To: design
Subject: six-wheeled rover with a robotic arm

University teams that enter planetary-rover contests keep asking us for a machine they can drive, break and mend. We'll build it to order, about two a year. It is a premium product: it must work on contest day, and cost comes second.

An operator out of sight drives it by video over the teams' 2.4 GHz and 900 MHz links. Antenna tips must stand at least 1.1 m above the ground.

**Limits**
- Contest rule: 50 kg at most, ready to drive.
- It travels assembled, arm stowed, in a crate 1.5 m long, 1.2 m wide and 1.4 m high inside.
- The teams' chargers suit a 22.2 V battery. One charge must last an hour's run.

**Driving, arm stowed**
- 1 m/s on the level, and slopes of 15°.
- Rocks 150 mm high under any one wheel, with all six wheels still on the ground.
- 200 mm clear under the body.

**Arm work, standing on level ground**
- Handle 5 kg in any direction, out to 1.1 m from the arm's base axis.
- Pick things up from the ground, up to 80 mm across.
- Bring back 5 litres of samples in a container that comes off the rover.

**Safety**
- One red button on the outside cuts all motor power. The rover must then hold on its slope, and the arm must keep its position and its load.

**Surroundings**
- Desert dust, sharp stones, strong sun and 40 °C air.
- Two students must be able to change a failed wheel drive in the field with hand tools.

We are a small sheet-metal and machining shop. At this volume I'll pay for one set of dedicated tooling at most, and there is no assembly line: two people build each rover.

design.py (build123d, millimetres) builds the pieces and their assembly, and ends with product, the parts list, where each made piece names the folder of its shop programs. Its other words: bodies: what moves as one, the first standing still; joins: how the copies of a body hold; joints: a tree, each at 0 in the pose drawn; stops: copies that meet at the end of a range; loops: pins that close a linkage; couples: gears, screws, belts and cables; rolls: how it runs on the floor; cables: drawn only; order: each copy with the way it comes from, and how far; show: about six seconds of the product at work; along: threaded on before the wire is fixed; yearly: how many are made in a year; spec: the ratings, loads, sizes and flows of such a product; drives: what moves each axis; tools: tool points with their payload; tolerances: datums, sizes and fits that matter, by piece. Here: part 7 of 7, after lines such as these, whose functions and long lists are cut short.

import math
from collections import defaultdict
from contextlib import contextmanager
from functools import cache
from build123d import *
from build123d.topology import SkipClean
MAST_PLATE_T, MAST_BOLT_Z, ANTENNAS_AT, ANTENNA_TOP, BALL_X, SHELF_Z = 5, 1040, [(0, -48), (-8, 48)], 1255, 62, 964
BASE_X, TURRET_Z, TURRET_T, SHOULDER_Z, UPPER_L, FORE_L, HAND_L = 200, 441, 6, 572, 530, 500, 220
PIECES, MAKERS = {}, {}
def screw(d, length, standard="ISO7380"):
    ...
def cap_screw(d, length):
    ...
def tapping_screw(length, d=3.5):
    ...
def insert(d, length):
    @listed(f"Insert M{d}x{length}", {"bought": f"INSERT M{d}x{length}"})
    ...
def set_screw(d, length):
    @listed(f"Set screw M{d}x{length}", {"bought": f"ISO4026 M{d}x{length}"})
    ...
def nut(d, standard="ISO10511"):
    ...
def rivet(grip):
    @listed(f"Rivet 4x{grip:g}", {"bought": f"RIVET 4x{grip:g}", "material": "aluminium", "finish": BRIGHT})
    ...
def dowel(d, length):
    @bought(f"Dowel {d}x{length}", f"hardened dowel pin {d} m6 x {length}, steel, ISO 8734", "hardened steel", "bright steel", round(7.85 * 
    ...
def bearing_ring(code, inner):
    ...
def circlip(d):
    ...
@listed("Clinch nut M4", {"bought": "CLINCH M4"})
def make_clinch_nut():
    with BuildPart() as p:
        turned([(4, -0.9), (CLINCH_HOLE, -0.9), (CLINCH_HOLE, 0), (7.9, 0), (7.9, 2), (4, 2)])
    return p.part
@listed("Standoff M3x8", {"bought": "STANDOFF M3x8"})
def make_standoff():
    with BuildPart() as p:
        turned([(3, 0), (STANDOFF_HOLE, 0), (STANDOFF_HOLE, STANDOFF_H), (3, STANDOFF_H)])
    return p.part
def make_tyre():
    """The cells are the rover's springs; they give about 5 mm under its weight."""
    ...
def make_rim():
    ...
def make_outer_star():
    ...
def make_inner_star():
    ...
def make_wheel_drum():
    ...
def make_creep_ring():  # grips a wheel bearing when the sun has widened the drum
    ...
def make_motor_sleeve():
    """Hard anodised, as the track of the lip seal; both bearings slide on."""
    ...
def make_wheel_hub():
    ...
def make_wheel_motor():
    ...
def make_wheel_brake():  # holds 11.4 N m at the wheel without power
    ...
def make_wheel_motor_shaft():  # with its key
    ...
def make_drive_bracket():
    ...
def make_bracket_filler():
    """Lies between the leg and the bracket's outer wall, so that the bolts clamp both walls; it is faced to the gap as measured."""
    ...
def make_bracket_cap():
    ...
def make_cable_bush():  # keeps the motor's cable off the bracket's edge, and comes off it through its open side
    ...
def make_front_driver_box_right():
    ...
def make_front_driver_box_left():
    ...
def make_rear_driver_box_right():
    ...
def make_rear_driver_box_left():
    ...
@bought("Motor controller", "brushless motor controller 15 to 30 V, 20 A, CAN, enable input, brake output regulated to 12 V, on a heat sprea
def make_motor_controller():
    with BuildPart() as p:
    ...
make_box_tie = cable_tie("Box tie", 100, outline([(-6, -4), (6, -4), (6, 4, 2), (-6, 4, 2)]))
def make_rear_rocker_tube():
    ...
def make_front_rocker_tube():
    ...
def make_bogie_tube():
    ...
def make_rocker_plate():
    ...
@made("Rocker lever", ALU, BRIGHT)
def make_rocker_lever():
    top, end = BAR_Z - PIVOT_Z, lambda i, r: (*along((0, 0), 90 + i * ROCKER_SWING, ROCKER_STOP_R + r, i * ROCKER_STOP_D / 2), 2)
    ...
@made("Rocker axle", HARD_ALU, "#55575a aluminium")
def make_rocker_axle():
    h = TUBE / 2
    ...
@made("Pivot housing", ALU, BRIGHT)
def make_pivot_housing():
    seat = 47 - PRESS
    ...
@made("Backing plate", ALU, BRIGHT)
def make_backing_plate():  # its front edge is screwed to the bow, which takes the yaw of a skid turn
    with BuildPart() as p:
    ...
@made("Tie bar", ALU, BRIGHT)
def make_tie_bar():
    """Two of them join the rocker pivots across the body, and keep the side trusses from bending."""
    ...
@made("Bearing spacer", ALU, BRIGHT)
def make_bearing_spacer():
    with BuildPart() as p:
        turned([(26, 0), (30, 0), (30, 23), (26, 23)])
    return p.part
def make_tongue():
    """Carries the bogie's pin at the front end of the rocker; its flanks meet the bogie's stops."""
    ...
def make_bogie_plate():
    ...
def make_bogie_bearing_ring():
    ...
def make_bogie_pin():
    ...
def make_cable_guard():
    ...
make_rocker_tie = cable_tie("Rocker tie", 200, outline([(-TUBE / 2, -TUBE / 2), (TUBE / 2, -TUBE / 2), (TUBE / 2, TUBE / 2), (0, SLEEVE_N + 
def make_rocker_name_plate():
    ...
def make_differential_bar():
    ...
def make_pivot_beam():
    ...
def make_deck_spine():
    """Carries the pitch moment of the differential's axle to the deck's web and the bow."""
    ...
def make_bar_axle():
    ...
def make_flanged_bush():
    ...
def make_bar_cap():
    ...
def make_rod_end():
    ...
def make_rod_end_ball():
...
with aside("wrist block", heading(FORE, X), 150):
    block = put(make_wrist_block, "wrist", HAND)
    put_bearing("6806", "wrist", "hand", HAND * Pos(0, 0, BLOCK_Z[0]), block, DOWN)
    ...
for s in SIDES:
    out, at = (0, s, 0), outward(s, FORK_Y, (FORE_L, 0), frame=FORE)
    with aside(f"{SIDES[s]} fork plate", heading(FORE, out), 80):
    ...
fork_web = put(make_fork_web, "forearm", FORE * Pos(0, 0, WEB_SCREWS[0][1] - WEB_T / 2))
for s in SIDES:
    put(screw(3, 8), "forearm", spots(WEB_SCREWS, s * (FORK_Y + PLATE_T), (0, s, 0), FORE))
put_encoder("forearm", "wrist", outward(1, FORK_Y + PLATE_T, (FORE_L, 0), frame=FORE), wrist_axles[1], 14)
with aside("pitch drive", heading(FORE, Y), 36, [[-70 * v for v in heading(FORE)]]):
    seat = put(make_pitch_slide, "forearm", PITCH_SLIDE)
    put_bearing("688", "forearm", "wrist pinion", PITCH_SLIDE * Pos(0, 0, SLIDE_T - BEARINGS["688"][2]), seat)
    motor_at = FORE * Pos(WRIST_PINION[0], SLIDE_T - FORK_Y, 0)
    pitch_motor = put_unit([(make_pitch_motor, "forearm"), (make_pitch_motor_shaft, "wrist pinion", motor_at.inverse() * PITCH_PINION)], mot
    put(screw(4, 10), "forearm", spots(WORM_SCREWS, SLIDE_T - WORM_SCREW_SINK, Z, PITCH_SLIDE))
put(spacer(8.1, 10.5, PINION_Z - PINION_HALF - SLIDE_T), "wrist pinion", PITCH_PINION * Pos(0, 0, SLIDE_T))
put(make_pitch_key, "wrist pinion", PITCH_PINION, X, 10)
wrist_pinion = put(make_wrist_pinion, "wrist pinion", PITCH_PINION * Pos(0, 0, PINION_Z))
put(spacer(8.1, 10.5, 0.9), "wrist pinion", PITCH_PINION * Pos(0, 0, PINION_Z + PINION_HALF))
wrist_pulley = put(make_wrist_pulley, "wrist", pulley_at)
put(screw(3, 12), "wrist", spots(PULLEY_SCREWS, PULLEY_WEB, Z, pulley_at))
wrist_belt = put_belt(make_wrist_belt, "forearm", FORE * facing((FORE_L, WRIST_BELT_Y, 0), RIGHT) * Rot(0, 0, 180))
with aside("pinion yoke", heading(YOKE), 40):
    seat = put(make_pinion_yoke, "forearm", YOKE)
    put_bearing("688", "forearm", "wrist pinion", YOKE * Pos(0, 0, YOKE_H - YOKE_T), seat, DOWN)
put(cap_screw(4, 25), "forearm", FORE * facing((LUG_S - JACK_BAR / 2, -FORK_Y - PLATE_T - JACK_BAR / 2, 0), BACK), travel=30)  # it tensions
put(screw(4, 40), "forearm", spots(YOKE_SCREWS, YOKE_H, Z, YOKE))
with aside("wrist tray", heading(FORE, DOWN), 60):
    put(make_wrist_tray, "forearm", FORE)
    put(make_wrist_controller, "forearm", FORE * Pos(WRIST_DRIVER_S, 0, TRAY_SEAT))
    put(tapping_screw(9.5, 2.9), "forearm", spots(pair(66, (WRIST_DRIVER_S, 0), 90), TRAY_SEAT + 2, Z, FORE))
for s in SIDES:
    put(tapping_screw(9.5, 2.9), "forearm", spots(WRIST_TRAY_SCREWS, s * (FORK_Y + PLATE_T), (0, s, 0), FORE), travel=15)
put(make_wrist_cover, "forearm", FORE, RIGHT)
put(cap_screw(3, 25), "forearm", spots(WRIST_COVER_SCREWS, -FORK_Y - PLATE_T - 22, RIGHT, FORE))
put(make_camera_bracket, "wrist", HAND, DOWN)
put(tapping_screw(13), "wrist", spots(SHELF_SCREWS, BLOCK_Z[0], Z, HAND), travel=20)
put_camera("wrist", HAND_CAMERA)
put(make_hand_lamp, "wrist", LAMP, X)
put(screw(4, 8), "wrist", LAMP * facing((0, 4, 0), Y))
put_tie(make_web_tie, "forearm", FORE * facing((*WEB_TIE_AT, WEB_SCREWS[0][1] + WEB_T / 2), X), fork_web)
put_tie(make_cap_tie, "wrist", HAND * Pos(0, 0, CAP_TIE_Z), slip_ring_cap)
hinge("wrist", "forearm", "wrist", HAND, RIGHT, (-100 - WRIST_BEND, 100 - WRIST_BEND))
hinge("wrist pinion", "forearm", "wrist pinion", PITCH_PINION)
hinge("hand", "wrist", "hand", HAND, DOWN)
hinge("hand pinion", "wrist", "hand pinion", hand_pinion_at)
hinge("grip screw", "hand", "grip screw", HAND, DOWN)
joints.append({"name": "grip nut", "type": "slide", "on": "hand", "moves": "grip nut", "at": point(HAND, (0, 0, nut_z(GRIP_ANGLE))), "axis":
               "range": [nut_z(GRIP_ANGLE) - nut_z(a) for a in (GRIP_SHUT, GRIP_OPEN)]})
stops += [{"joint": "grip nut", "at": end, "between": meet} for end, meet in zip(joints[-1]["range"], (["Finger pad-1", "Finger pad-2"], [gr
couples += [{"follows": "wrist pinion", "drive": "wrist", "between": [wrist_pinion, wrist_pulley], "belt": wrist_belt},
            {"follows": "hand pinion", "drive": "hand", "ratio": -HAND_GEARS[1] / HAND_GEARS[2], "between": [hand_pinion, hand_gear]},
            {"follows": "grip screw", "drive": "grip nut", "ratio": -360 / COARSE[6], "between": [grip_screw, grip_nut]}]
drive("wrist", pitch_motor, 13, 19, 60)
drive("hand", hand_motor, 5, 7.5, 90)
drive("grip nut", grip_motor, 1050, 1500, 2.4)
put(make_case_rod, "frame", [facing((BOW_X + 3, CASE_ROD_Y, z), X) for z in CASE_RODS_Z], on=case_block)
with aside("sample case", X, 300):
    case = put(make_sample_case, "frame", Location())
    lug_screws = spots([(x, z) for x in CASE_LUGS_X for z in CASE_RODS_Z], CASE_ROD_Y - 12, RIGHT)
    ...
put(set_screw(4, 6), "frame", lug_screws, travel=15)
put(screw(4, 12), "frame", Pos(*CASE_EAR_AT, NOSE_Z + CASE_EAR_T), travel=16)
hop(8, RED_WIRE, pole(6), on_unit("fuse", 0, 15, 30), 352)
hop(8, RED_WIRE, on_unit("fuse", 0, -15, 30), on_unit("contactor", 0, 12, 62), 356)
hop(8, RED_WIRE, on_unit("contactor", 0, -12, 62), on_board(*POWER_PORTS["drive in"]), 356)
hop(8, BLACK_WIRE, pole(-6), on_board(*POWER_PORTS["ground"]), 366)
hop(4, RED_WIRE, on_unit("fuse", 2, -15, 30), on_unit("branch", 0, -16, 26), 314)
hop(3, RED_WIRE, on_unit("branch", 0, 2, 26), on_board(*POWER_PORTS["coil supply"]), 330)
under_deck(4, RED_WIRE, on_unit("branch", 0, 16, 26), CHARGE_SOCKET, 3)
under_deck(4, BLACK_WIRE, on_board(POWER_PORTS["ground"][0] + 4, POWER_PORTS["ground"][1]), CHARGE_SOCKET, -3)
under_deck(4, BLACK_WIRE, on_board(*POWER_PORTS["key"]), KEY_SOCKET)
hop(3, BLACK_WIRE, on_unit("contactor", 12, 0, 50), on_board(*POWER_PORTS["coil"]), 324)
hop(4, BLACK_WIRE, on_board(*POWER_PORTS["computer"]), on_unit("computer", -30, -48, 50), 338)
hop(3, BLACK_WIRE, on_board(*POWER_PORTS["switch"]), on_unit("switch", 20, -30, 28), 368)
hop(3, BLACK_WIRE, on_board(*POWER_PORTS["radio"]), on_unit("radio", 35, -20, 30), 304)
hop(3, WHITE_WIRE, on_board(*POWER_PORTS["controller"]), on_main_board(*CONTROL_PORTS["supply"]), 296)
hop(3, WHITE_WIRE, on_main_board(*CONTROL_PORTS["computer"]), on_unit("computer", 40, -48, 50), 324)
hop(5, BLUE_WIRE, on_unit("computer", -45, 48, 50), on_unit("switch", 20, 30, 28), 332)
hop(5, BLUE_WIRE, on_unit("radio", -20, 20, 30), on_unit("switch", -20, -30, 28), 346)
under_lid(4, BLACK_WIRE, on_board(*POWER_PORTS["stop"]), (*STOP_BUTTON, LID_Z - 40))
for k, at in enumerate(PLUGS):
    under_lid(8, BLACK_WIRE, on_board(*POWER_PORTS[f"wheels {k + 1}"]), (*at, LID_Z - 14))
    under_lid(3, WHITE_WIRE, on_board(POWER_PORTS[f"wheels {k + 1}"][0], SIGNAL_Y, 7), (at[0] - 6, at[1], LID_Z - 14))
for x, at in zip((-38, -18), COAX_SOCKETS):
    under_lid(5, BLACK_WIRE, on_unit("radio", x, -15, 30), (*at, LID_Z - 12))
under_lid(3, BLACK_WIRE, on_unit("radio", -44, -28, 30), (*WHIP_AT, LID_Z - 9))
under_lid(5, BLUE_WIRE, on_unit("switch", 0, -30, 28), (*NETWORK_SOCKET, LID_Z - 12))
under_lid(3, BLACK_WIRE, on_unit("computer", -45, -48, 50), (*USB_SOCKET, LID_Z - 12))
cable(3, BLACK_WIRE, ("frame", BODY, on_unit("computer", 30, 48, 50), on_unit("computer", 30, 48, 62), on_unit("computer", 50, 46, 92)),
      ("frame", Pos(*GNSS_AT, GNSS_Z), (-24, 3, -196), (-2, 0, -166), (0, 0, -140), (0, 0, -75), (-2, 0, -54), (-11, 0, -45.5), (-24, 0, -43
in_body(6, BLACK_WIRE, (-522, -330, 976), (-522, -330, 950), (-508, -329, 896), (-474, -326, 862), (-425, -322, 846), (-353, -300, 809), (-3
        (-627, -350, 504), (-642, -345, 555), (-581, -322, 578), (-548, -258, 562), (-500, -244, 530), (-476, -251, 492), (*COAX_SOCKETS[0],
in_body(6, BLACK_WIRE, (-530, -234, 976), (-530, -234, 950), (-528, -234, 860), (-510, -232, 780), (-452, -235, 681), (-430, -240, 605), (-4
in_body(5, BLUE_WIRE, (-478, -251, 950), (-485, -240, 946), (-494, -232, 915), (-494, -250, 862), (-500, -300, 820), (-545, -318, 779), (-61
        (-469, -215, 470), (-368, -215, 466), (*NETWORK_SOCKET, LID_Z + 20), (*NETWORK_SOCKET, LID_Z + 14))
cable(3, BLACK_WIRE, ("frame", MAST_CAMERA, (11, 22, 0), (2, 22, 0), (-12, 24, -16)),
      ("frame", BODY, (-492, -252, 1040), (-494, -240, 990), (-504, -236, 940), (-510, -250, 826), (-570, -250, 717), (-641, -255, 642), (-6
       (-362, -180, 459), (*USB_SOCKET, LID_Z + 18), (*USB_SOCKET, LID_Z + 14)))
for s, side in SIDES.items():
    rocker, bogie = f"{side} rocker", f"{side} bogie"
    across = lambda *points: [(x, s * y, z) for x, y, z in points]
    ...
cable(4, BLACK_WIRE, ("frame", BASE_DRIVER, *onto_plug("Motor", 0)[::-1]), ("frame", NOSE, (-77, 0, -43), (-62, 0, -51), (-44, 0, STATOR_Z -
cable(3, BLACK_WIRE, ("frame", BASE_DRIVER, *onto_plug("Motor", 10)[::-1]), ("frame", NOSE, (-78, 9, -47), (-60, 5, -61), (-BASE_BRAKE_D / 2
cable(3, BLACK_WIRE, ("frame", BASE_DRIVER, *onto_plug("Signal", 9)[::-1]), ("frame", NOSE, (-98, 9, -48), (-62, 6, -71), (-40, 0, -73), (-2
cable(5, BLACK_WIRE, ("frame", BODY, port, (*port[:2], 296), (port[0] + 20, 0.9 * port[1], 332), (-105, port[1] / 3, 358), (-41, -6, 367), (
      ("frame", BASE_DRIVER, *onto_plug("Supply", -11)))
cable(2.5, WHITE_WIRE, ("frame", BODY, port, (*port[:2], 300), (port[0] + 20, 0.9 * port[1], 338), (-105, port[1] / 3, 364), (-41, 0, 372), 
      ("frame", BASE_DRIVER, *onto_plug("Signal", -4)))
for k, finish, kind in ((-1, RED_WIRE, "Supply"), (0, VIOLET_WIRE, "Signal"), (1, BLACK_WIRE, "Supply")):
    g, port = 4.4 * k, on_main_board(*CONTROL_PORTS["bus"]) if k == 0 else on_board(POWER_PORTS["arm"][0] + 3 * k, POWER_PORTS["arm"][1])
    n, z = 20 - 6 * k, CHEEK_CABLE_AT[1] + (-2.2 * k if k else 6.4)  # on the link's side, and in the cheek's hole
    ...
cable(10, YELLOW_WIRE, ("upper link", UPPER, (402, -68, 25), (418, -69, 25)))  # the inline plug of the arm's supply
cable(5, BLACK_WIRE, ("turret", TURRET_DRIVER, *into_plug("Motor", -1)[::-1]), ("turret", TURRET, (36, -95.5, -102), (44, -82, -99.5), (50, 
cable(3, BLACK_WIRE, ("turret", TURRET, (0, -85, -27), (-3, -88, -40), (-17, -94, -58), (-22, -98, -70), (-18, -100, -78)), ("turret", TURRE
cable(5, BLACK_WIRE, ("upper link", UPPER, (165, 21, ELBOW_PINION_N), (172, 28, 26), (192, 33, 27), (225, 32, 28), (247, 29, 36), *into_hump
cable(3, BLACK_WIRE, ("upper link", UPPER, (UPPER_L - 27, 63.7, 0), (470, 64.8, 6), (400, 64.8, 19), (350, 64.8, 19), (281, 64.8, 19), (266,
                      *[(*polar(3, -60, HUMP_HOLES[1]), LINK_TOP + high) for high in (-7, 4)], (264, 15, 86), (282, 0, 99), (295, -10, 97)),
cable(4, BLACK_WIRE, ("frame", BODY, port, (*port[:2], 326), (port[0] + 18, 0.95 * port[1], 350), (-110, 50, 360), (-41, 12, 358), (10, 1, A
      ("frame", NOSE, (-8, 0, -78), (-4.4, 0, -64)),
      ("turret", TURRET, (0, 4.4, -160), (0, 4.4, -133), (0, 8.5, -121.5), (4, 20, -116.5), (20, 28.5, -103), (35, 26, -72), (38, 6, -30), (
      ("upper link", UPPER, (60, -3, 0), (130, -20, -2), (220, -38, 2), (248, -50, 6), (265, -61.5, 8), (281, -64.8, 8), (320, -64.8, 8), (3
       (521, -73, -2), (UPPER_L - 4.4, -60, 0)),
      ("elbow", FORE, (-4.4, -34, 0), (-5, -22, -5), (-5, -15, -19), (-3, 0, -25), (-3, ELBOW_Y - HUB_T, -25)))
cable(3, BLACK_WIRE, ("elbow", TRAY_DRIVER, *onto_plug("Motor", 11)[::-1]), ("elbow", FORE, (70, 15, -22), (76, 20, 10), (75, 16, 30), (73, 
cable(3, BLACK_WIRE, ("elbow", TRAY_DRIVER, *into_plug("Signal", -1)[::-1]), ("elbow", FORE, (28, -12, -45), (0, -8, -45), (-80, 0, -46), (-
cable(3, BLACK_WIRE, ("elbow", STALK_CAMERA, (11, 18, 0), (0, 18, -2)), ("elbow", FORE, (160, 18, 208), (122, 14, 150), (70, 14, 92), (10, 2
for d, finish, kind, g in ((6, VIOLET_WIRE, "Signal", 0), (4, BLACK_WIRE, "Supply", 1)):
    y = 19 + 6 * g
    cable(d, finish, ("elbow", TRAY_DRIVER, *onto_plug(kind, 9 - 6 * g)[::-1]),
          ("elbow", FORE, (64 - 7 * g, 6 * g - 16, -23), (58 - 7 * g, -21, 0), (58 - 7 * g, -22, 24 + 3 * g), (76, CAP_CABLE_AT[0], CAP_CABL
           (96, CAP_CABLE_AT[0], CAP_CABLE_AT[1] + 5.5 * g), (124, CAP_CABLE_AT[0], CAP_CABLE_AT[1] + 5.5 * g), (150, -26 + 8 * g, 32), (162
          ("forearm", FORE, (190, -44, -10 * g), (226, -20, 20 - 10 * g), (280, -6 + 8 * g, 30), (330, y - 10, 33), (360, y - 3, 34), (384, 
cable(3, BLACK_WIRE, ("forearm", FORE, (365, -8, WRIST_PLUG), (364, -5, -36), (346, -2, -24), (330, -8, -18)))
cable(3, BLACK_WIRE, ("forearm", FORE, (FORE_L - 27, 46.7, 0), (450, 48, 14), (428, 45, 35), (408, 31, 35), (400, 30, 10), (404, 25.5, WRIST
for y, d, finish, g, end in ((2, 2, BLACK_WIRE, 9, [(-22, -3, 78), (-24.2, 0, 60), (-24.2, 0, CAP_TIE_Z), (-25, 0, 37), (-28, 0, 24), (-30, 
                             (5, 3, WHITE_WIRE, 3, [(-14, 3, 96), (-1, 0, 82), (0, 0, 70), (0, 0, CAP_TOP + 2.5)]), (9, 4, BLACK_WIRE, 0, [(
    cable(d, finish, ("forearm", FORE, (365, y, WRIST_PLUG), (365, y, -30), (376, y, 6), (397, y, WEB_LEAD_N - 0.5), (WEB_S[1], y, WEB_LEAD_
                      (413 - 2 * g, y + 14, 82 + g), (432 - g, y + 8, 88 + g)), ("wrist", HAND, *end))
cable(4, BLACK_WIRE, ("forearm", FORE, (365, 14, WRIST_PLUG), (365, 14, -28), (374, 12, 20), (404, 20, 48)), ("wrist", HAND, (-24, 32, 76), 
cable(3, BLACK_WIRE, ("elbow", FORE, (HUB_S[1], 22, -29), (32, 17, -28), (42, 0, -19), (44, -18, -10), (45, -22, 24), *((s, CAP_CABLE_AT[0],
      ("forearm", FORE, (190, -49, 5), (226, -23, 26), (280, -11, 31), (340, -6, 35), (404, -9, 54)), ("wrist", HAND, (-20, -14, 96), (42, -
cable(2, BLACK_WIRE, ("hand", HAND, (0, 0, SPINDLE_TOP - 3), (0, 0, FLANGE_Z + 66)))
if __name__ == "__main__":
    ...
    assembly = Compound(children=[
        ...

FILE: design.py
        *[at * dowel_sleeve(47)() for at in places["Dowel sleeve 47"]],  # Dowel sleeve 47
        *[at * make_rear_rocker_tube() for at in places["Rear rocker tube"]],  # Rear rocker tube
        *[at * make_front_rocker_tube() for at in places["Front rocker tube"]],  # Front rocker tube
        *[at * make_rocker_plate() for at in places["Rocker plate"]],  # Rocker plate
        *[at * screw(5, 12)() for at in places["Button screw M5x12"]],  # Button screw M5x12
        *[at * screw(6, 55)() for at in places["Button screw M6x55"]],  # Button screw M6x55
        *[at * nut(6)() for at in places["Lock nut M6"]],  # Lock nut M6
        *[at * make_tongue() for at in places["Tongue"]],  # Tongue
        *[at * dowel_sleeve(39)() for at in places["Dowel sleeve 39"]],  # Dowel sleeve 39
        *[at * screw(6, 50)() for at in places["Button screw M6x50"]],  # Button screw M6x50
        *[at * make_cable_guard() for at in places["Cable guard"]],  # Cable guard
        *[at * tapping_screw(9.5)() for at in places["Tapping screw 3.5x9.5"]],  # Tapping screw 3.5x9.5
        *[at * make_rocker_name_plate() for at in places["Rocker name plate"]],  # Rocker name plate
        *[at * MAKERS["Washer 8x30"]() for at in places["Washer 8x30"]],  # Washer 8x30
        *[at * screw(8, 20)() for at in places["Button screw M8x20"]],  # Button screw M8x20
        *[at * MAKERS["Shim 20x1.2"]() for at in places["Shim 20x1.2"]],  # Shim 20x1.2
        *[at * make_bogie_plate() for at in places["Bogie plate"]],  # Bogie plate
        *[at * make_bogie_bearing_ring() for at in places["Bogie bearing ring"]],  # Bogie bearing ring
        *[at * bearing_ring("6004", False)() for at in places["Bearing 6004 outer ring"]],  # Bearing 6004 outer ring
        *[at * bearing_ring("6004", True)() for at in places["Bearing 6004 inner ring"]],  # Bearing 6004 inner ring
        *[at * screw(3, 10)() for at in places["Button screw M3x10"]],  # Button screw M3x10
        *[at * dowel_sleeve(45)() for at in places["Dowel sleeve 45"]],  # Dowel sleeve 45
        *[at * screw(5, 55)() for at in places["Button screw M5x55"]],  # Button screw M5x55
        *[at * MAKERS["Stop sleeve 40"]() for at in places["Stop sleeve 40"]],  # Stop sleeve 40
        *[at * make_bogie_tube() for at in places["Bogie tube"]],  # Bogie tube
        *[at * make_bogie_pin() for at in places["Bogie pin"]],  # Bogie pin
        *[at * MAKERS["Washer 8x26"]() for at in places["Washer 8x26"]],  # Washer 8x26
        *[at * tapping_screw(6.5, 2.9)() for at in places["Tapping screw 2.9x6.5"]],  # Tapping screw 2.9x6.5
        *[at * make_drive_bracket() for at in places["Drive bracket"]],  # Drive bracket
        *[at * make_bracket_filler() for at in places["Bracket filler"]],  # Bracket filler
        *[at * make_bracket_cap() for at in places["Bracket cap"]],  # Bracket cap
        *[at * make_cable_bush() for at in places["Cable bush"]],  # Cable bush
        *[at * dowel_sleeve(69)() for at in places["Dowel sleeve 69"]],  # Dowel sleeve 69
        *[at * MAKERS["Washer 6x14"]() for at in places["Washer 6x14"]],  # Washer 6x14
        *[at * cap_screw(6, 80)() for at in places["Cap screw M6x80"]],  # Cap screw M6x80
        *[at * make_motor_sleeve() for at in places["Motor sleeve"]],  # Motor sleeve
        *[at * make_wheel_motor() for at in places["Wheel motor"]],  # Wheel motor
        *[at * make_wheel_motor_shaft() for at in places["Wheel motor shaft"]],  # Wheel motor shaft
        *[at * make_wheel_brake() for at in places["Wheel brake"]],  # Wheel brake
        *[at * screw(4, 12)() for at in places["Button screw M4x12"]],  # Button screw M4x12
        *[at * make_wheel_drum() for at in places["Wheel drum"]],  # Wheel drum
        *[at * make_inner_star() for at in places["Inner star"]],  # Inner star
        *[at * make_creep_ring() for at in places["O-ring 78x1.5"]],  # O-ring 78x1.5
        *[at * bearing_ring("6812", False)() for at in places["Bearing 6812 outer ring"]],  # Bearing 6812 outer ring
        *[at * bearing_ring("6812", True)() for at in places["Bearing 6812 inner ring"]],  # Bearing 6812 inner ring
        *[at * MAKERS["Wheel seal"]() for at in places["Wheel seal"]],  # Wheel seal
        *[at * make_rim() for at in places["Rim"]],  # Rim
        *[at * make_tyre() for at in places["Tyre"]],  # Tyre
        *[at * circlip(60)() for at in places["Circlip 60"]],  # Circlip 60
        *[at * make_wheel_hub() for at in places["Wheel hub"]],  # Wheel hub
        *[at * MAKERS["Washer 5x20"]() for at in places["Washer 5x20"]],  # Washer 5x20
        *[at * make_outer_star() for at in places["Outer star"]],  # Outer star
        *[at * make_front_driver_box_right() for at in places["Front driver box right"]],  # Front driver box right
        *[at * make_box_tie() for at in places["Box tie"]],  # Box tie
        *[at * make_rear_driver_box_right() for at in places["Rear driver box right"]],  # Rear driver box right
        *[at * make_rocker_tie() for at in places["Rocker tie"]],  # Rocker tie
        *[at * make_front_driver_box_left() for at in places["Front driver box left"]],  # Front driver box left
        *[at * make_rear_driver_box_left() for at in places["Rear driver box left"]],  # Rear driver box left
        *[at * make_deck() for at in places["Deck"]],  # Deck
        *[at * make_pivot_beam() for at in places["Pivot beam"]],  # Pivot beam
        *[at * make_bar_axle() for at in places["Bar axle"]],  # Bar axle
        *[at * make_deck_spine() for at in places["Deck spine"]],  # Deck spine
        *[at * MAKERS["Spacer 9x6"]() for at in places["Spacer 9x6"]],  # Spacer 9x6
        *[at * MAKERS["Spacer 5.5x6"]() for at in places["Spacer 5.5x6"]],  # Spacer 5.5x6
        *[at * MAKERS["Spacer 5.5x4"]() for at in places["Spacer 5.5x4"]],  # Spacer 5.5x4
        *[at * screw(8, 25)() for at in places["Button screw M8x25"]],  # Button screw M8x25
        *[at * make_key_socket() for at in places["Key socket"]],  # Key socket
        *[at * panel_nut(13)() for at in places["Panel nut 13"]],  # Panel nut 13
        *[at * make_charging_socket() for at in places["Charging socket"]],  # Charging socket
        *[at * panel_nut(17)() for at in places["Panel nut 17"]],  # Panel nut 17
        *[at * make_key_plug() for at in places["Key plug"]],  # Key plug
        *[at * make_top_rail_right() for at in places["Top rail right"]],  # Top rail right
        *[at * make_top_rail_left() for at in places["Top rail left"]],  # Top rail left
        *[at * make_differential_bar() for at in places["Differential bar"]],  # Differential bar
        *[at * make_flanged_bush() for at in places["Flanged bush"]],  # Flanged bush
        *[at * make_bar_cap() for at in places["Bar cap"]],  # Bar cap
        *[at * make_tie_stud() for at in places["Tie stud"]],  # Tie stud
        *[at * nut(8, "ISO4035")() for at in places["Thin nut M8"]],  # Thin nut M8
        *[at * make_rod_end() for at in places["Rod end"]],  # Rod end
        *[at * make_rod_end_ball() for at in places["Rod end ball"]],  # Rod end ball
        *[at * MAKERS["Spacer 8.2x3"]() for at in places["Spacer 8.2x3"]],  # Spacer 8.2x3
        *[at * MAKERS["Spacer 8.2x4"]() for at in places["Spacer 8.2x4"]],  # Spacer 8.2x4
        *[at * screw(8, 35)() for at in places["Button screw M8x35"]],  # Button screw M8x35
        *[at * nut(8)() for at in places["Lock nut M8"]],  # Lock nut M8
        *[at * screw(8, 30)() for at in places["Button screw M8x30"]],  # Button screw M8x30
        *[at * make_lid() for at in places["Lid"]],  # Lid
        *[at * MAKERS["Grommet 12x1.5"]() for at in places["Grommet 12x1.5"]],  # Grommet 12x1.5
        *[at * make_panel_socket() for at in places["Panel socket"]],  # Panel socket
        *[at * make_plug_body() for at in places["Plug body"]],  # Plug body
        *[at * make_plug_gland() for at in places["Plug gland"]],  # Plug gland
        *[at * make_whip_antenna() for at in places["Whip antenna"]],  # Whip antenna
        *[at * make_network_socket() for at in places["Network socket"]],  # Network socket
        *[at * make_usb_socket() for at in places["USB socket"]],  # USB socket
        *[at * make_coax_socket() for at in places["Coax socket"]],  # Coax socket
        *[at * make_stop_button_base() for at in places["Stop button base"]],  # Stop button base
        *[at * make_stop_button_head() for at in places["Stop button head"]],  # Stop button head
        *[at * panel_nut(21)() for at in places["Panel nut 21"]],  # Panel nut 21
        *[at * panel_nut(20)() for at in places["Panel nut 20"]],  # Panel nut 20
        *[at * panel_nut(16)() for at in places["Panel nut 16"]],  # Panel nut 16
        *[at * panel_nut(22)() for at in places["Panel nut 22"]],  # Panel nut 22
        *[at * panel_nut(8)() for at in places["Panel nut 8"]],  # Panel nut 8
        *[at * make_antenna_post() for at in places["Antenna post"]],  # Antenna post
        *[at * make_gnss_antenna_base() for at in places["GNSS antenna base"]],  # GNSS antenna base
        *[at * make_gnss_antenna_dome() for at in places["GNSS antenna dome"]],  # GNSS antenna dome
        *[at * MAKERS["Washer 8x18"]() for at in places["Washer 8x18"]],  # Washer 8x18
        *[at * cap_screw(8, 20)() for at in places["Cap screw M8x20"]],  # Cap screw M8x20
        *[at * make_mast() for at in places["Mast"]],  # Mast
        *[at * make_mast_plug() for at in places["Mast plug"]],  # Mast plug
        *[at * screw(4, 22)() for at in places["Button screw M4x22"]],  # Button screw M4x22
        *[at * nut(4)() for at in places["Lock nut M4"]],  # Lock nut M4
        *[at * make_mast_head() for at in places["Mast head"]],  # Mast head
        *[at * cap_screw(4, 50)() for at in places["Cap screw M4x50"]],  # Cap screw M4x50
        *[at * make_video_antenna() for at in places["Video antenna"]],  # Video antenna
        *[at * make_rod_antenna() for at in places["Rod antenna"]],  # Rod antenna
        *[at * make_ball_camera() for at in places["Ball camera"]],  # Ball camera
        *[at * make_ball_camera_face() for at in places["Ball camera face"]],  # Ball camera face
        *[at * make_mast_camera_link() for at in places["Mast camera link"]],  # Mast camera link
        *[at * make_camera() for at in places["Camera"]],  # Camera
        *[at * make_camera_window() for at in places["Camera window"]],  # Camera window
        *[at * make_turret_plate() for at in places["Turret plate"]],  # Turret plate
        *[at * make_turret_cheek() for at in places["Turret cheek"]],  # Turret cheek
        *[at * make_bearing_ring() for at in places["Bearing ring"]],  # Bearing ring
        *[at * bearing_ring("6805", False)() for at in places["Bearing 6805 outer ring"]],  # Bearing 6805 outer ring
        *[at * bearing_ring("6805", True)() for at in places["Bearing 6805 inner ring"]],  # Bearing 6805 inner ring
        *[at * screw(4, 14)() for at in places["Button screw M4x14"]],  # Button screw M4x14
        *[at * screw(3, 16)() for at in places["Button screw M3x16"]],  # Button screw M3x16
        *[at * make_turret_skirt() for at in places["Turret skirt"]],  # Turret skirt
        *[at * cap_screw(4, 12)() for at in places["Cap screw M4x12"]],  # Cap screw M4x12
        *[at * make_encoder_ring() for at in places["Encoder ring"]],  # Encoder ring
        *[at * make_encoder_reader() for at in places["Encoder reader"]],  # Encoder reader
        *[at * screw(3, 8)() for at in places["Button screw M3x8"]],  # Button screw M3x8
        *[at * make_nose_pan() for at in places["Nose pan"]],  # Nose pan
        *[at * make_nose_panel() for at in places["Nose panel"]],  # Nose panel
        *[at * make_nose_name_plate() for at in places["Nose name plate"]],  # Nose name plate
        *[at * make_arm_gear_motor() for at in places["Arm gear motor"]],  # Arm gear motor
        *[at * make_arm_brake() for at in places["Arm brake"]],  # Arm brake
        *[at * make_arm_gear_motor_shaft() for at in places["Arm gear motor shaft"]],  # Arm gear motor shaft
        *[at * make_belt_pinion() for at in places["Belt pinion"]],  # Belt pinion
        *[at * set_screw(5, 6)() for at in places["Set screw M5x6"]],  # Set screw M5x6
        *[at * make_shoulder_slide() for at in places["Shoulder slide"]],  # Shoulder slide
        *[at * cap_screw(5, 55)() for at in places["Cap screw M5x55"]],  # Cap screw M5x55
        *[at * make_jack_block() for at in places["Jack block"]],  # Jack block
        *[at * MAKERS["Thin nut M4"]() for at in places["Thin nut M4"]],  # Thin nut M4
        *[at * jack_screw(25)() for at in places["Hexagon bolt M4x25"]],  # Hexagon bolt M4x25
        *[at * make_top_truss() for at in places["Top truss"]],  # Top truss
        *[at * MAKERS["Grommet 16x2"]() for at in places["Grommet 16x2"]],  # Grommet 16x2
        *[at * make_motor_slide() for at in places["Motor slide"]],  # Motor slide
        *[at * MAKERS["Washer 5x10"]() for at in places["Washer 5x10"]],  # Washer 5x10
        *[at * screw(6, 8)() for at in places["Button screw M6x8"]],  # Button screw M6x8
        *[at * MAKERS["Hexagon bolt M4x40"]() for at in places["Hexagon bolt M4x40"]],  # Hexagon bolt M4x40
        *[at * make_under_truss() for at in places["Under truss"]],  # Under truss
        *[at * make_rear_bulkhead() for at in places["Rear bulkhead"]],  # Rear bulkhead
        *[at * make_roll_motor() for at in places["Roll motor"]],  # Roll motor
        *[at * make_roll_motor_shaft() for at in places["Roll motor shaft"]],  # Roll motor shaft
        *[at * screw(3, 14)() for at in places["Button screw M3x14"]],  # Button screw M3x14
        *[at * make_roll_pinion() for at in places["Roll pinion"]],  # Roll pinion
        *[at * make_front_bulkhead() for at in places["Front bulkhead"]],  # Front bulkhead
        *[at * make_elbow_side() for at in places["Elbow side"]],  # Elbow side
        *[at * make_elbow_axle() for at in places["Elbow axle"]],  # Elbow axle
        *[at * screw(4, 20)() for at in places["Button screw M4x20"]],  # Button screw M4x20
        *[at * make_usb_hub() for at in places["USB hub"]],  # USB hub
        *[at * make_elbow_tray() for at in places["Elbow tray"]],  # Elbow tray
        *[at * tapping_screw(9.5, 2.9)() for at in places["Tapping screw 2.9x9.5"]],  # Tapping screw 2.9x9.5
        *[at * make_elbow_pulley() for at in places["Elbow pulley"]],  # Elbow pulley
        *[at * MAKERS["Spacer 4.1x10"]() for at in places["Spacer 4.1x10"]],  # Spacer 4.1x10
        *[at * MAKERS["Washer 4x9"]() for at in places["Washer 4x9"]],  # Washer 4x9
        *[at * make_roll_spindle() for at in places["Roll spindle"]],  # Roll spindle
        *[at * make_roll_gear() for at in places["Roll gear"]],  # Roll gear
        *[at * make_roll_box() for at in places["Roll box"]],  # Roll box
        *[at * bearing_ring("608", False)() for at in places["Bearing 608 outer ring"]],  # Bearing 608 outer ring
        *[at * bearing_ring("608", True)() for at in places["Bearing 608 inner ring"]],  # Bearing 608 inner ring
        *[at * cap_screw(3, 30)() for at in places["Cap screw M3x30"]],  # Cap screw M3x30
        *[at * make_elbow_belt() for at in places["Elbow belt"]],  # Elbow belt
        *[at * make_link_side() for at in places["Link side"]],  # Link side
        *[at * make_pinion_plate() for at in places["Pinion plate"]],  # Pinion plate
        *[at * bearing_ring("6803", False)() for at in places["Bearing 6803 outer ring"]],  # Bearing 6803 outer ring
        *[at * bearing_ring("6803", True)() for at in places["Bearing 6803 inner ring"]],  # Bearing 6803 inner ring
        *[at * make_shoulder_drum() for at in places["Shoulder drum"]],  # Shoulder drum
        *[at * insert(5, 6)() for at in places["Insert M5x6"]],  # Insert M5x6
        *[at * MAKERS["Shim 25x0.9"]() for at in places["Shim 25x0.9"]],  # Shim 25x0.9
        *[at * circlip(25)() for at in places["Circlip 25"]],  # Circlip 25
        *[at * make_link_cover_right() for at in places["Link cover right"]],  # Link cover right
        *[at * tapping_screw(19)() for at in places["Tapping screw 3.5x19"]],  # Tapping screw 3.5x19
        *[at * make_link_name_plate() for at in places["Link name plate"]],  # Link name plate
        *[at * make_link_panel() for at in places["Link panel"]],  # Link panel
        *[at * rivet(5)() for at in places["Rivet 4x5"]],  # Rivet 4x5
        *[at * make_link_cover_left() for at in places["Link cover left"]],  # Link cover left
        *[at * make_forearm_rest() for at in places["Forearm rest"]],  # Forearm rest
        *[at * make_link_hump() for at in places["Link hump"]],  # Link hump
        *[at * make_shoulder_belt() for at in places["Shoulder belt"]],  # Shoulder belt
        *[at * make_shoulder_shaft() for at in places["Shoulder shaft"]],  # Shoulder shaft
        *[at * set_screw(5, 8)() for at in places["Set screw M5x8"]],  # Set screw M5x8
        *[at * MAKERS["Washer 5x9"]() for at in places["Washer 5x9"]],  # Washer 5x9
        *[at * cap_screw(5, 10)() for at in places["Cap screw M5x10"]],  # Cap screw M5x10
        *[at * screw(3, 20)() for at in places["Button screw M3x20"]],  # Button screw M3x20
        *[at * make_turret_cover_right() for at in places["Turret cover right"]],  # Turret cover right
        *[at * make_turret_cover_left() for at in places["Turret cover left"]],  # Turret cover left
        *[at * make_elbow_cap() for at in places["Elbow cap"]],  # Elbow cap
        *[at * make_stalk_link() for at in places["Stalk link"]],  # Stalk link
        *[at * make_forearm_tube() for at in places["Forearm tube"]],  # Forearm tube
        *[at * make_wrist_root() for at in places["Wrist root"]],  # Wrist root
        *[at * dowel(4, 16)() for at in places["Dowel 4x16"]],  # Dowel 4x16
        *[at * screw(4, 45)() for at in places["Button screw M4x45"]],  # Button screw M4x45
        *[at * make_wrist_block() for at in places["Wrist block"]],  # Wrist block
        *[at * bearing_ring("6806", False)() for at in places["Bearing 6806 outer ring"]],  # Bearing 6806 outer ring
        *[at * bearing_ring("6806", True)() for at in places["Bearing 6806 inner ring"]],  # Bearing 6806 inner ring
        *[at * MAKERS["Spacer 30.1x45"]() for at in places["Spacer 30.1x45"]],  # Spacer 30.1x45
        *[at * make_wrist_plate() for at in places["Wrist plate"]],  # Wrist plate
        *[at * make_index_switch() for at in places["Index switch"]],  # Index switch
        *[at * screw(3, 12)() for at in places["Button screw M3x12"]],  # Button screw M3x12
        *[at * make_hand_motor() for at in places["Hand motor"]],  # Hand motor
        *[at * make_hand_motor_shaft() for at in places["Hand motor shaft"]],  # Hand motor shaft
        *[at * make_hand_pinion() for at in places["Hand pinion"]],  # Hand pinion
        *[at * set_screw(4, 5)() for at in places["Set screw M4x5"]],  # Set screw M4x5
        *[at * make_hand_gear() for at in places["Hand gear"]],  # Hand gear
        *[at * make_grip_motor() for at in places["Grip motor"]],  # Grip motor
        *[at * make_grip_motor_shaft() for at in places["Grip motor shaft"]],  # Grip motor shaft
        *[at * cap_screw(2, 8)() for at in places["Cap screw M2x8"]],  # Cap screw M2x8
        *[at * make_hand_spindle() for at in places["Hand spindle"]],  # Hand spindle
        *[at * make_index_magnet() for at in places["Index magnet"]],  # Index magnet
        *[at * make_grip_screw() for at in places["Grip screw"]],  # Grip screw
        *[at * set_screw(3, 3)() for at in places["Set screw M3x3"]],  # Set screw M3x3
        *[at * bearing_ring("3006", False)() for at in places["Bearing 3006 outer ring"]],  # Bearing 3006 outer ring
        *[at * bearing_ring("3006", True)() for at in places["Bearing 3006 inner ring"]],  # Bearing 3006 inner ring
        *[at * nut(6, "ISO4035")() for at in places["Thin nut M6"]],  # Thin nut M6
        *[at * make_palm() for at in places["Palm"]],  # Palm
        *[at * make_grip_nut() for at in places["Grip nut"]],  # Grip nut
        *[at * screw(3, 25)() for at in places["Button screw M3x25"]],  # Button screw M3x25
        *[at * make_palm_plate() for at in places["Palm plate"]],  # Palm plate
        *[at * make_gripper_link() for at in places["Gripper link"]],  # Gripper link
        *[at * make_knuckle_hub() for at in places["Knuckle hub"]],  # Knuckle hub
        *[at * dowel(3, 32)() for at in places["Dowel 3x32"]],  # Dowel 3x32
        *[at * make_inner_link() for at in places["Inner link"]],  # Inner link
        *[at * dowel(3, 28)() for at in places["Dowel 3x28"]],  # Dowel 3x28
        *[at * make_finger() for at in places["Finger"]],  # Finger
        *[at * make_finger_pad() for at in places["Finger pad"]],  # Finger pad
        *[at * insert(3, 4)() for at in places["Insert M3x4"]],  # Insert M3x4
        *[at * pivot_sleeve(36)() for at in places["Pivot sleeve 36"]],  # Pivot sleeve 36
        *[at * pivot_sleeve(33)() for at in places["Pivot sleeve 33"]],  # Pivot sleeve 33
        *[at * screw(4, 40)() for at in places["Button screw M4x40"]],  # Button screw M4x40
        *[at * circlip(30)() for at in places["Circlip 30"]],  # Circlip 30
        *[at * make_slip_ring_cap() for at in places["Slip ring cap"]],  # Slip ring cap
        *[at * make_slip_ring() for at in places["Slip ring"]],  # Slip ring
        *[at * make_slip_ring_rotor() for at in places["Slip ring rotor"]],  # Slip ring rotor
        *[at * make_wrist_drive_axle() for at in places["Wrist drive axle"]],  # Wrist drive axle
        *[at * make_wrist_axle() for at in places["Wrist axle"]],  # Wrist axle
        *[at * dowel(3, 10)() for at in places["Dowel 3x10"]],  # Dowel 3x10
        *[at * make_fork_plate() for at in places["Fork plate"]],  # Fork plate
        *[at * make_jack_lug() for at in places["Jack lug"]],  # Jack lug
        *[at * make_fork_web() for at in places["Fork web"]],  # Fork web
        *[at * make_pitch_slide() for at in places["Pitch slide"]],  # Pitch slide
        *[at * bearing_ring("688", False)() for at in places["Bearing 688 outer ring"]],  # Bearing 688 outer ring
        *[at * bearing_ring("688", True)() for at in places["Bearing 688 inner ring"]],  # Bearing 688 inner ring
        *[at * make_pitch_motor() for at in places["Pitch motor"]],  # Pitch motor
        *[at * make_pitch_motor_shaft() for at in places["Pitch motor shaft"]],  # Pitch motor shaft
        *[at * MAKERS["Spacer 8.1x5.5"]() for at in places["Spacer 8.1x5.5"]],  # Spacer 8.1x5.5
        *[at * make_pitch_key() for at in places["Pitch key"]],  # Pitch key
        *[at * make_wrist_pinion() for at in places["Wrist pinion"]],  # Wrist pinion
        *[at * MAKERS["Spacer 8.1x0.9"]() for at in places["Spacer 8.1x0.9"]],  # Spacer 8.1x0.9
        *[at * make_wrist_pulley() for at in places["Wrist pulley"]],  # Wrist pulley
        *[at * make_wrist_belt() for at in places["Wrist belt"]],  # Wrist belt
        *[at * make_pinion_yoke() for at in places["Pinion yoke"]],  # Pinion yoke
        *[at * cap_screw(4, 25)() for at in places["Cap screw M4x25"]],  # Cap screw M4x25
        *[at * make_wrist_tray() for at in places["Wrist tray"]],  # Wrist tray
        *[at * make_wrist_controller() for at in places["Wrist controller"]],  # Wrist controller
        *[at * make_wrist_cover() for at in places["Wrist cover"]],  # Wrist cover
        *[at * cap_screw(3, 25)() for at in places["Cap screw M3x25"]],  # Cap screw M3x25
        *[at * make_camera_bracket() for at in places["Camera bracket"]],  # Camera bracket
        *[at * make_hand_lamp() for at in places["Hand lamp"]],  # Hand lamp
        *[at * make_web_tie() for at in places["Web tie"]],  # Web tie
        *[at * make_cap_tie() for at in places["Cap tie"]],  # Cap tie
        *[at * make_case_rod() for at in places["Case rod"]],  # Case rod
        *[at * make_sample_case() for at in places["Sample case"]],  # Sample case
        *[at * insert(4, 5)() for at in places["Insert M4x5"]],  # Insert M4x5
        *[at * make_case_name_plate() for at in places["Case name plate"]],  # Case name plate
        *[at * make_case_front() for at in places["Case front"]],  # Case front
        *[at * make_case_handle() for at in places["Case handle"]],  # Case handle
        *[at * set_screw(4, 6)() for at in places["Set screw M4x6"]],  # Set screw M4x6
    ])

product = {
    "name": "Six-wheeled rocker-bogie rover with a six-axis arm",
    "yearly": 2,
    "pieces": {name: entry for name, entry in PIECES.items() if places[name]},
    "bodies": dict(bodies), "joins": joins, "joints": joints, "stops": stops, "loops": loops, "couples": couples, "drives": drives, "cables": cables, "order": order,
    # Each stack of the suspension is clamped in its jig, and its dowel sleeves' holes are reamed through all its pieces in one pass; they then stay together as a set.
    # So are the dowels' holes of the wrist's fork and root, and of its pulley and axle.
    "tolerances": {"together": [[tube, plate] for tube in ("Rear rocker tube", "Front rocker tube") for plate in ("Rocker lever", "Rocker plate")]
                   + [["Bogie tube", "Bogie plate"], ["Front rocker tube", "Tongue"], ["Rear rocker tube", "Drive bracket"], ["Bogie tube", "Drive bracket"]]
                   + [["Fork plate", "Wrist root"], ["Wrist drive axle", "Wrist pulley"]]},
    "rolls": {"along": list(X), "wheels": wheels},
    # The bogies swing freely, so the rover tips about their pins, soonest with J1 at 30 degrees. From J1's encoder and the computer's inertial sensor the controller
    # limits the tool's reach from J1, in mm, so that every wheel keeps 20 N at any height of the tool, on a slope in any direction:
    #                                          5 kg, J1 within 90 degrees of ahead    5 kg, J1 beyond    2.5 kg or less
    #   standing, slope to 2 degrees           800                                    1230               1230
    #   standing, to 5 degrees                 750                                    1230               1100
    #   standing, to 10 degrees                550                                    1100               750
    #   driving at 0.3 m/s, to 5 degrees       550                                    550                750
    # It ramps the wheels at 0.15 g. The spring brakes give 0.6 g: from 0.3 m/s they lift a rear wheel by less than 10 mm before the rover stands.
    # Faster, or on slopes up to 20 degrees, it drives only with the arm folded as it stands here, where every wheel keeps 20 N with 5 kg and the brakes shut.
    "tools": [{"on": "Finger-1", "at": point(HAND, (0, 0, 20 - HAND_L)), "payload_kg": 5}],
    "spec": {"grams": 48600, "volts": 22.2, "size": [None, 1000, ANTENNA_TOP]},
    "show": [{"move": {"roll": 350}, "seconds": 1.2},
             {"move": {"base": 20, "shoulder": -85, "elbow": 35, "wrist": 50, "grip nut": 9.5}, "seconds": 1.8},
             {"move": {"hand": 90}, "seconds": 0.5},
             {"move": {"grip nut": 2}, "seconds": 0.5},
             {"move": {"base": -30, "shoulder": -35, "elbow": 50, "forearm": 90, "wrist": 100, "hand": 180}, "seconds": 1.6},
             {"move": {"base": 0, "shoulder": 0, "elbow": 0, "forearm": 0, "wrist": 0, "hand": 0, "grip nut": 0}, "seconds": 1.4}],
}
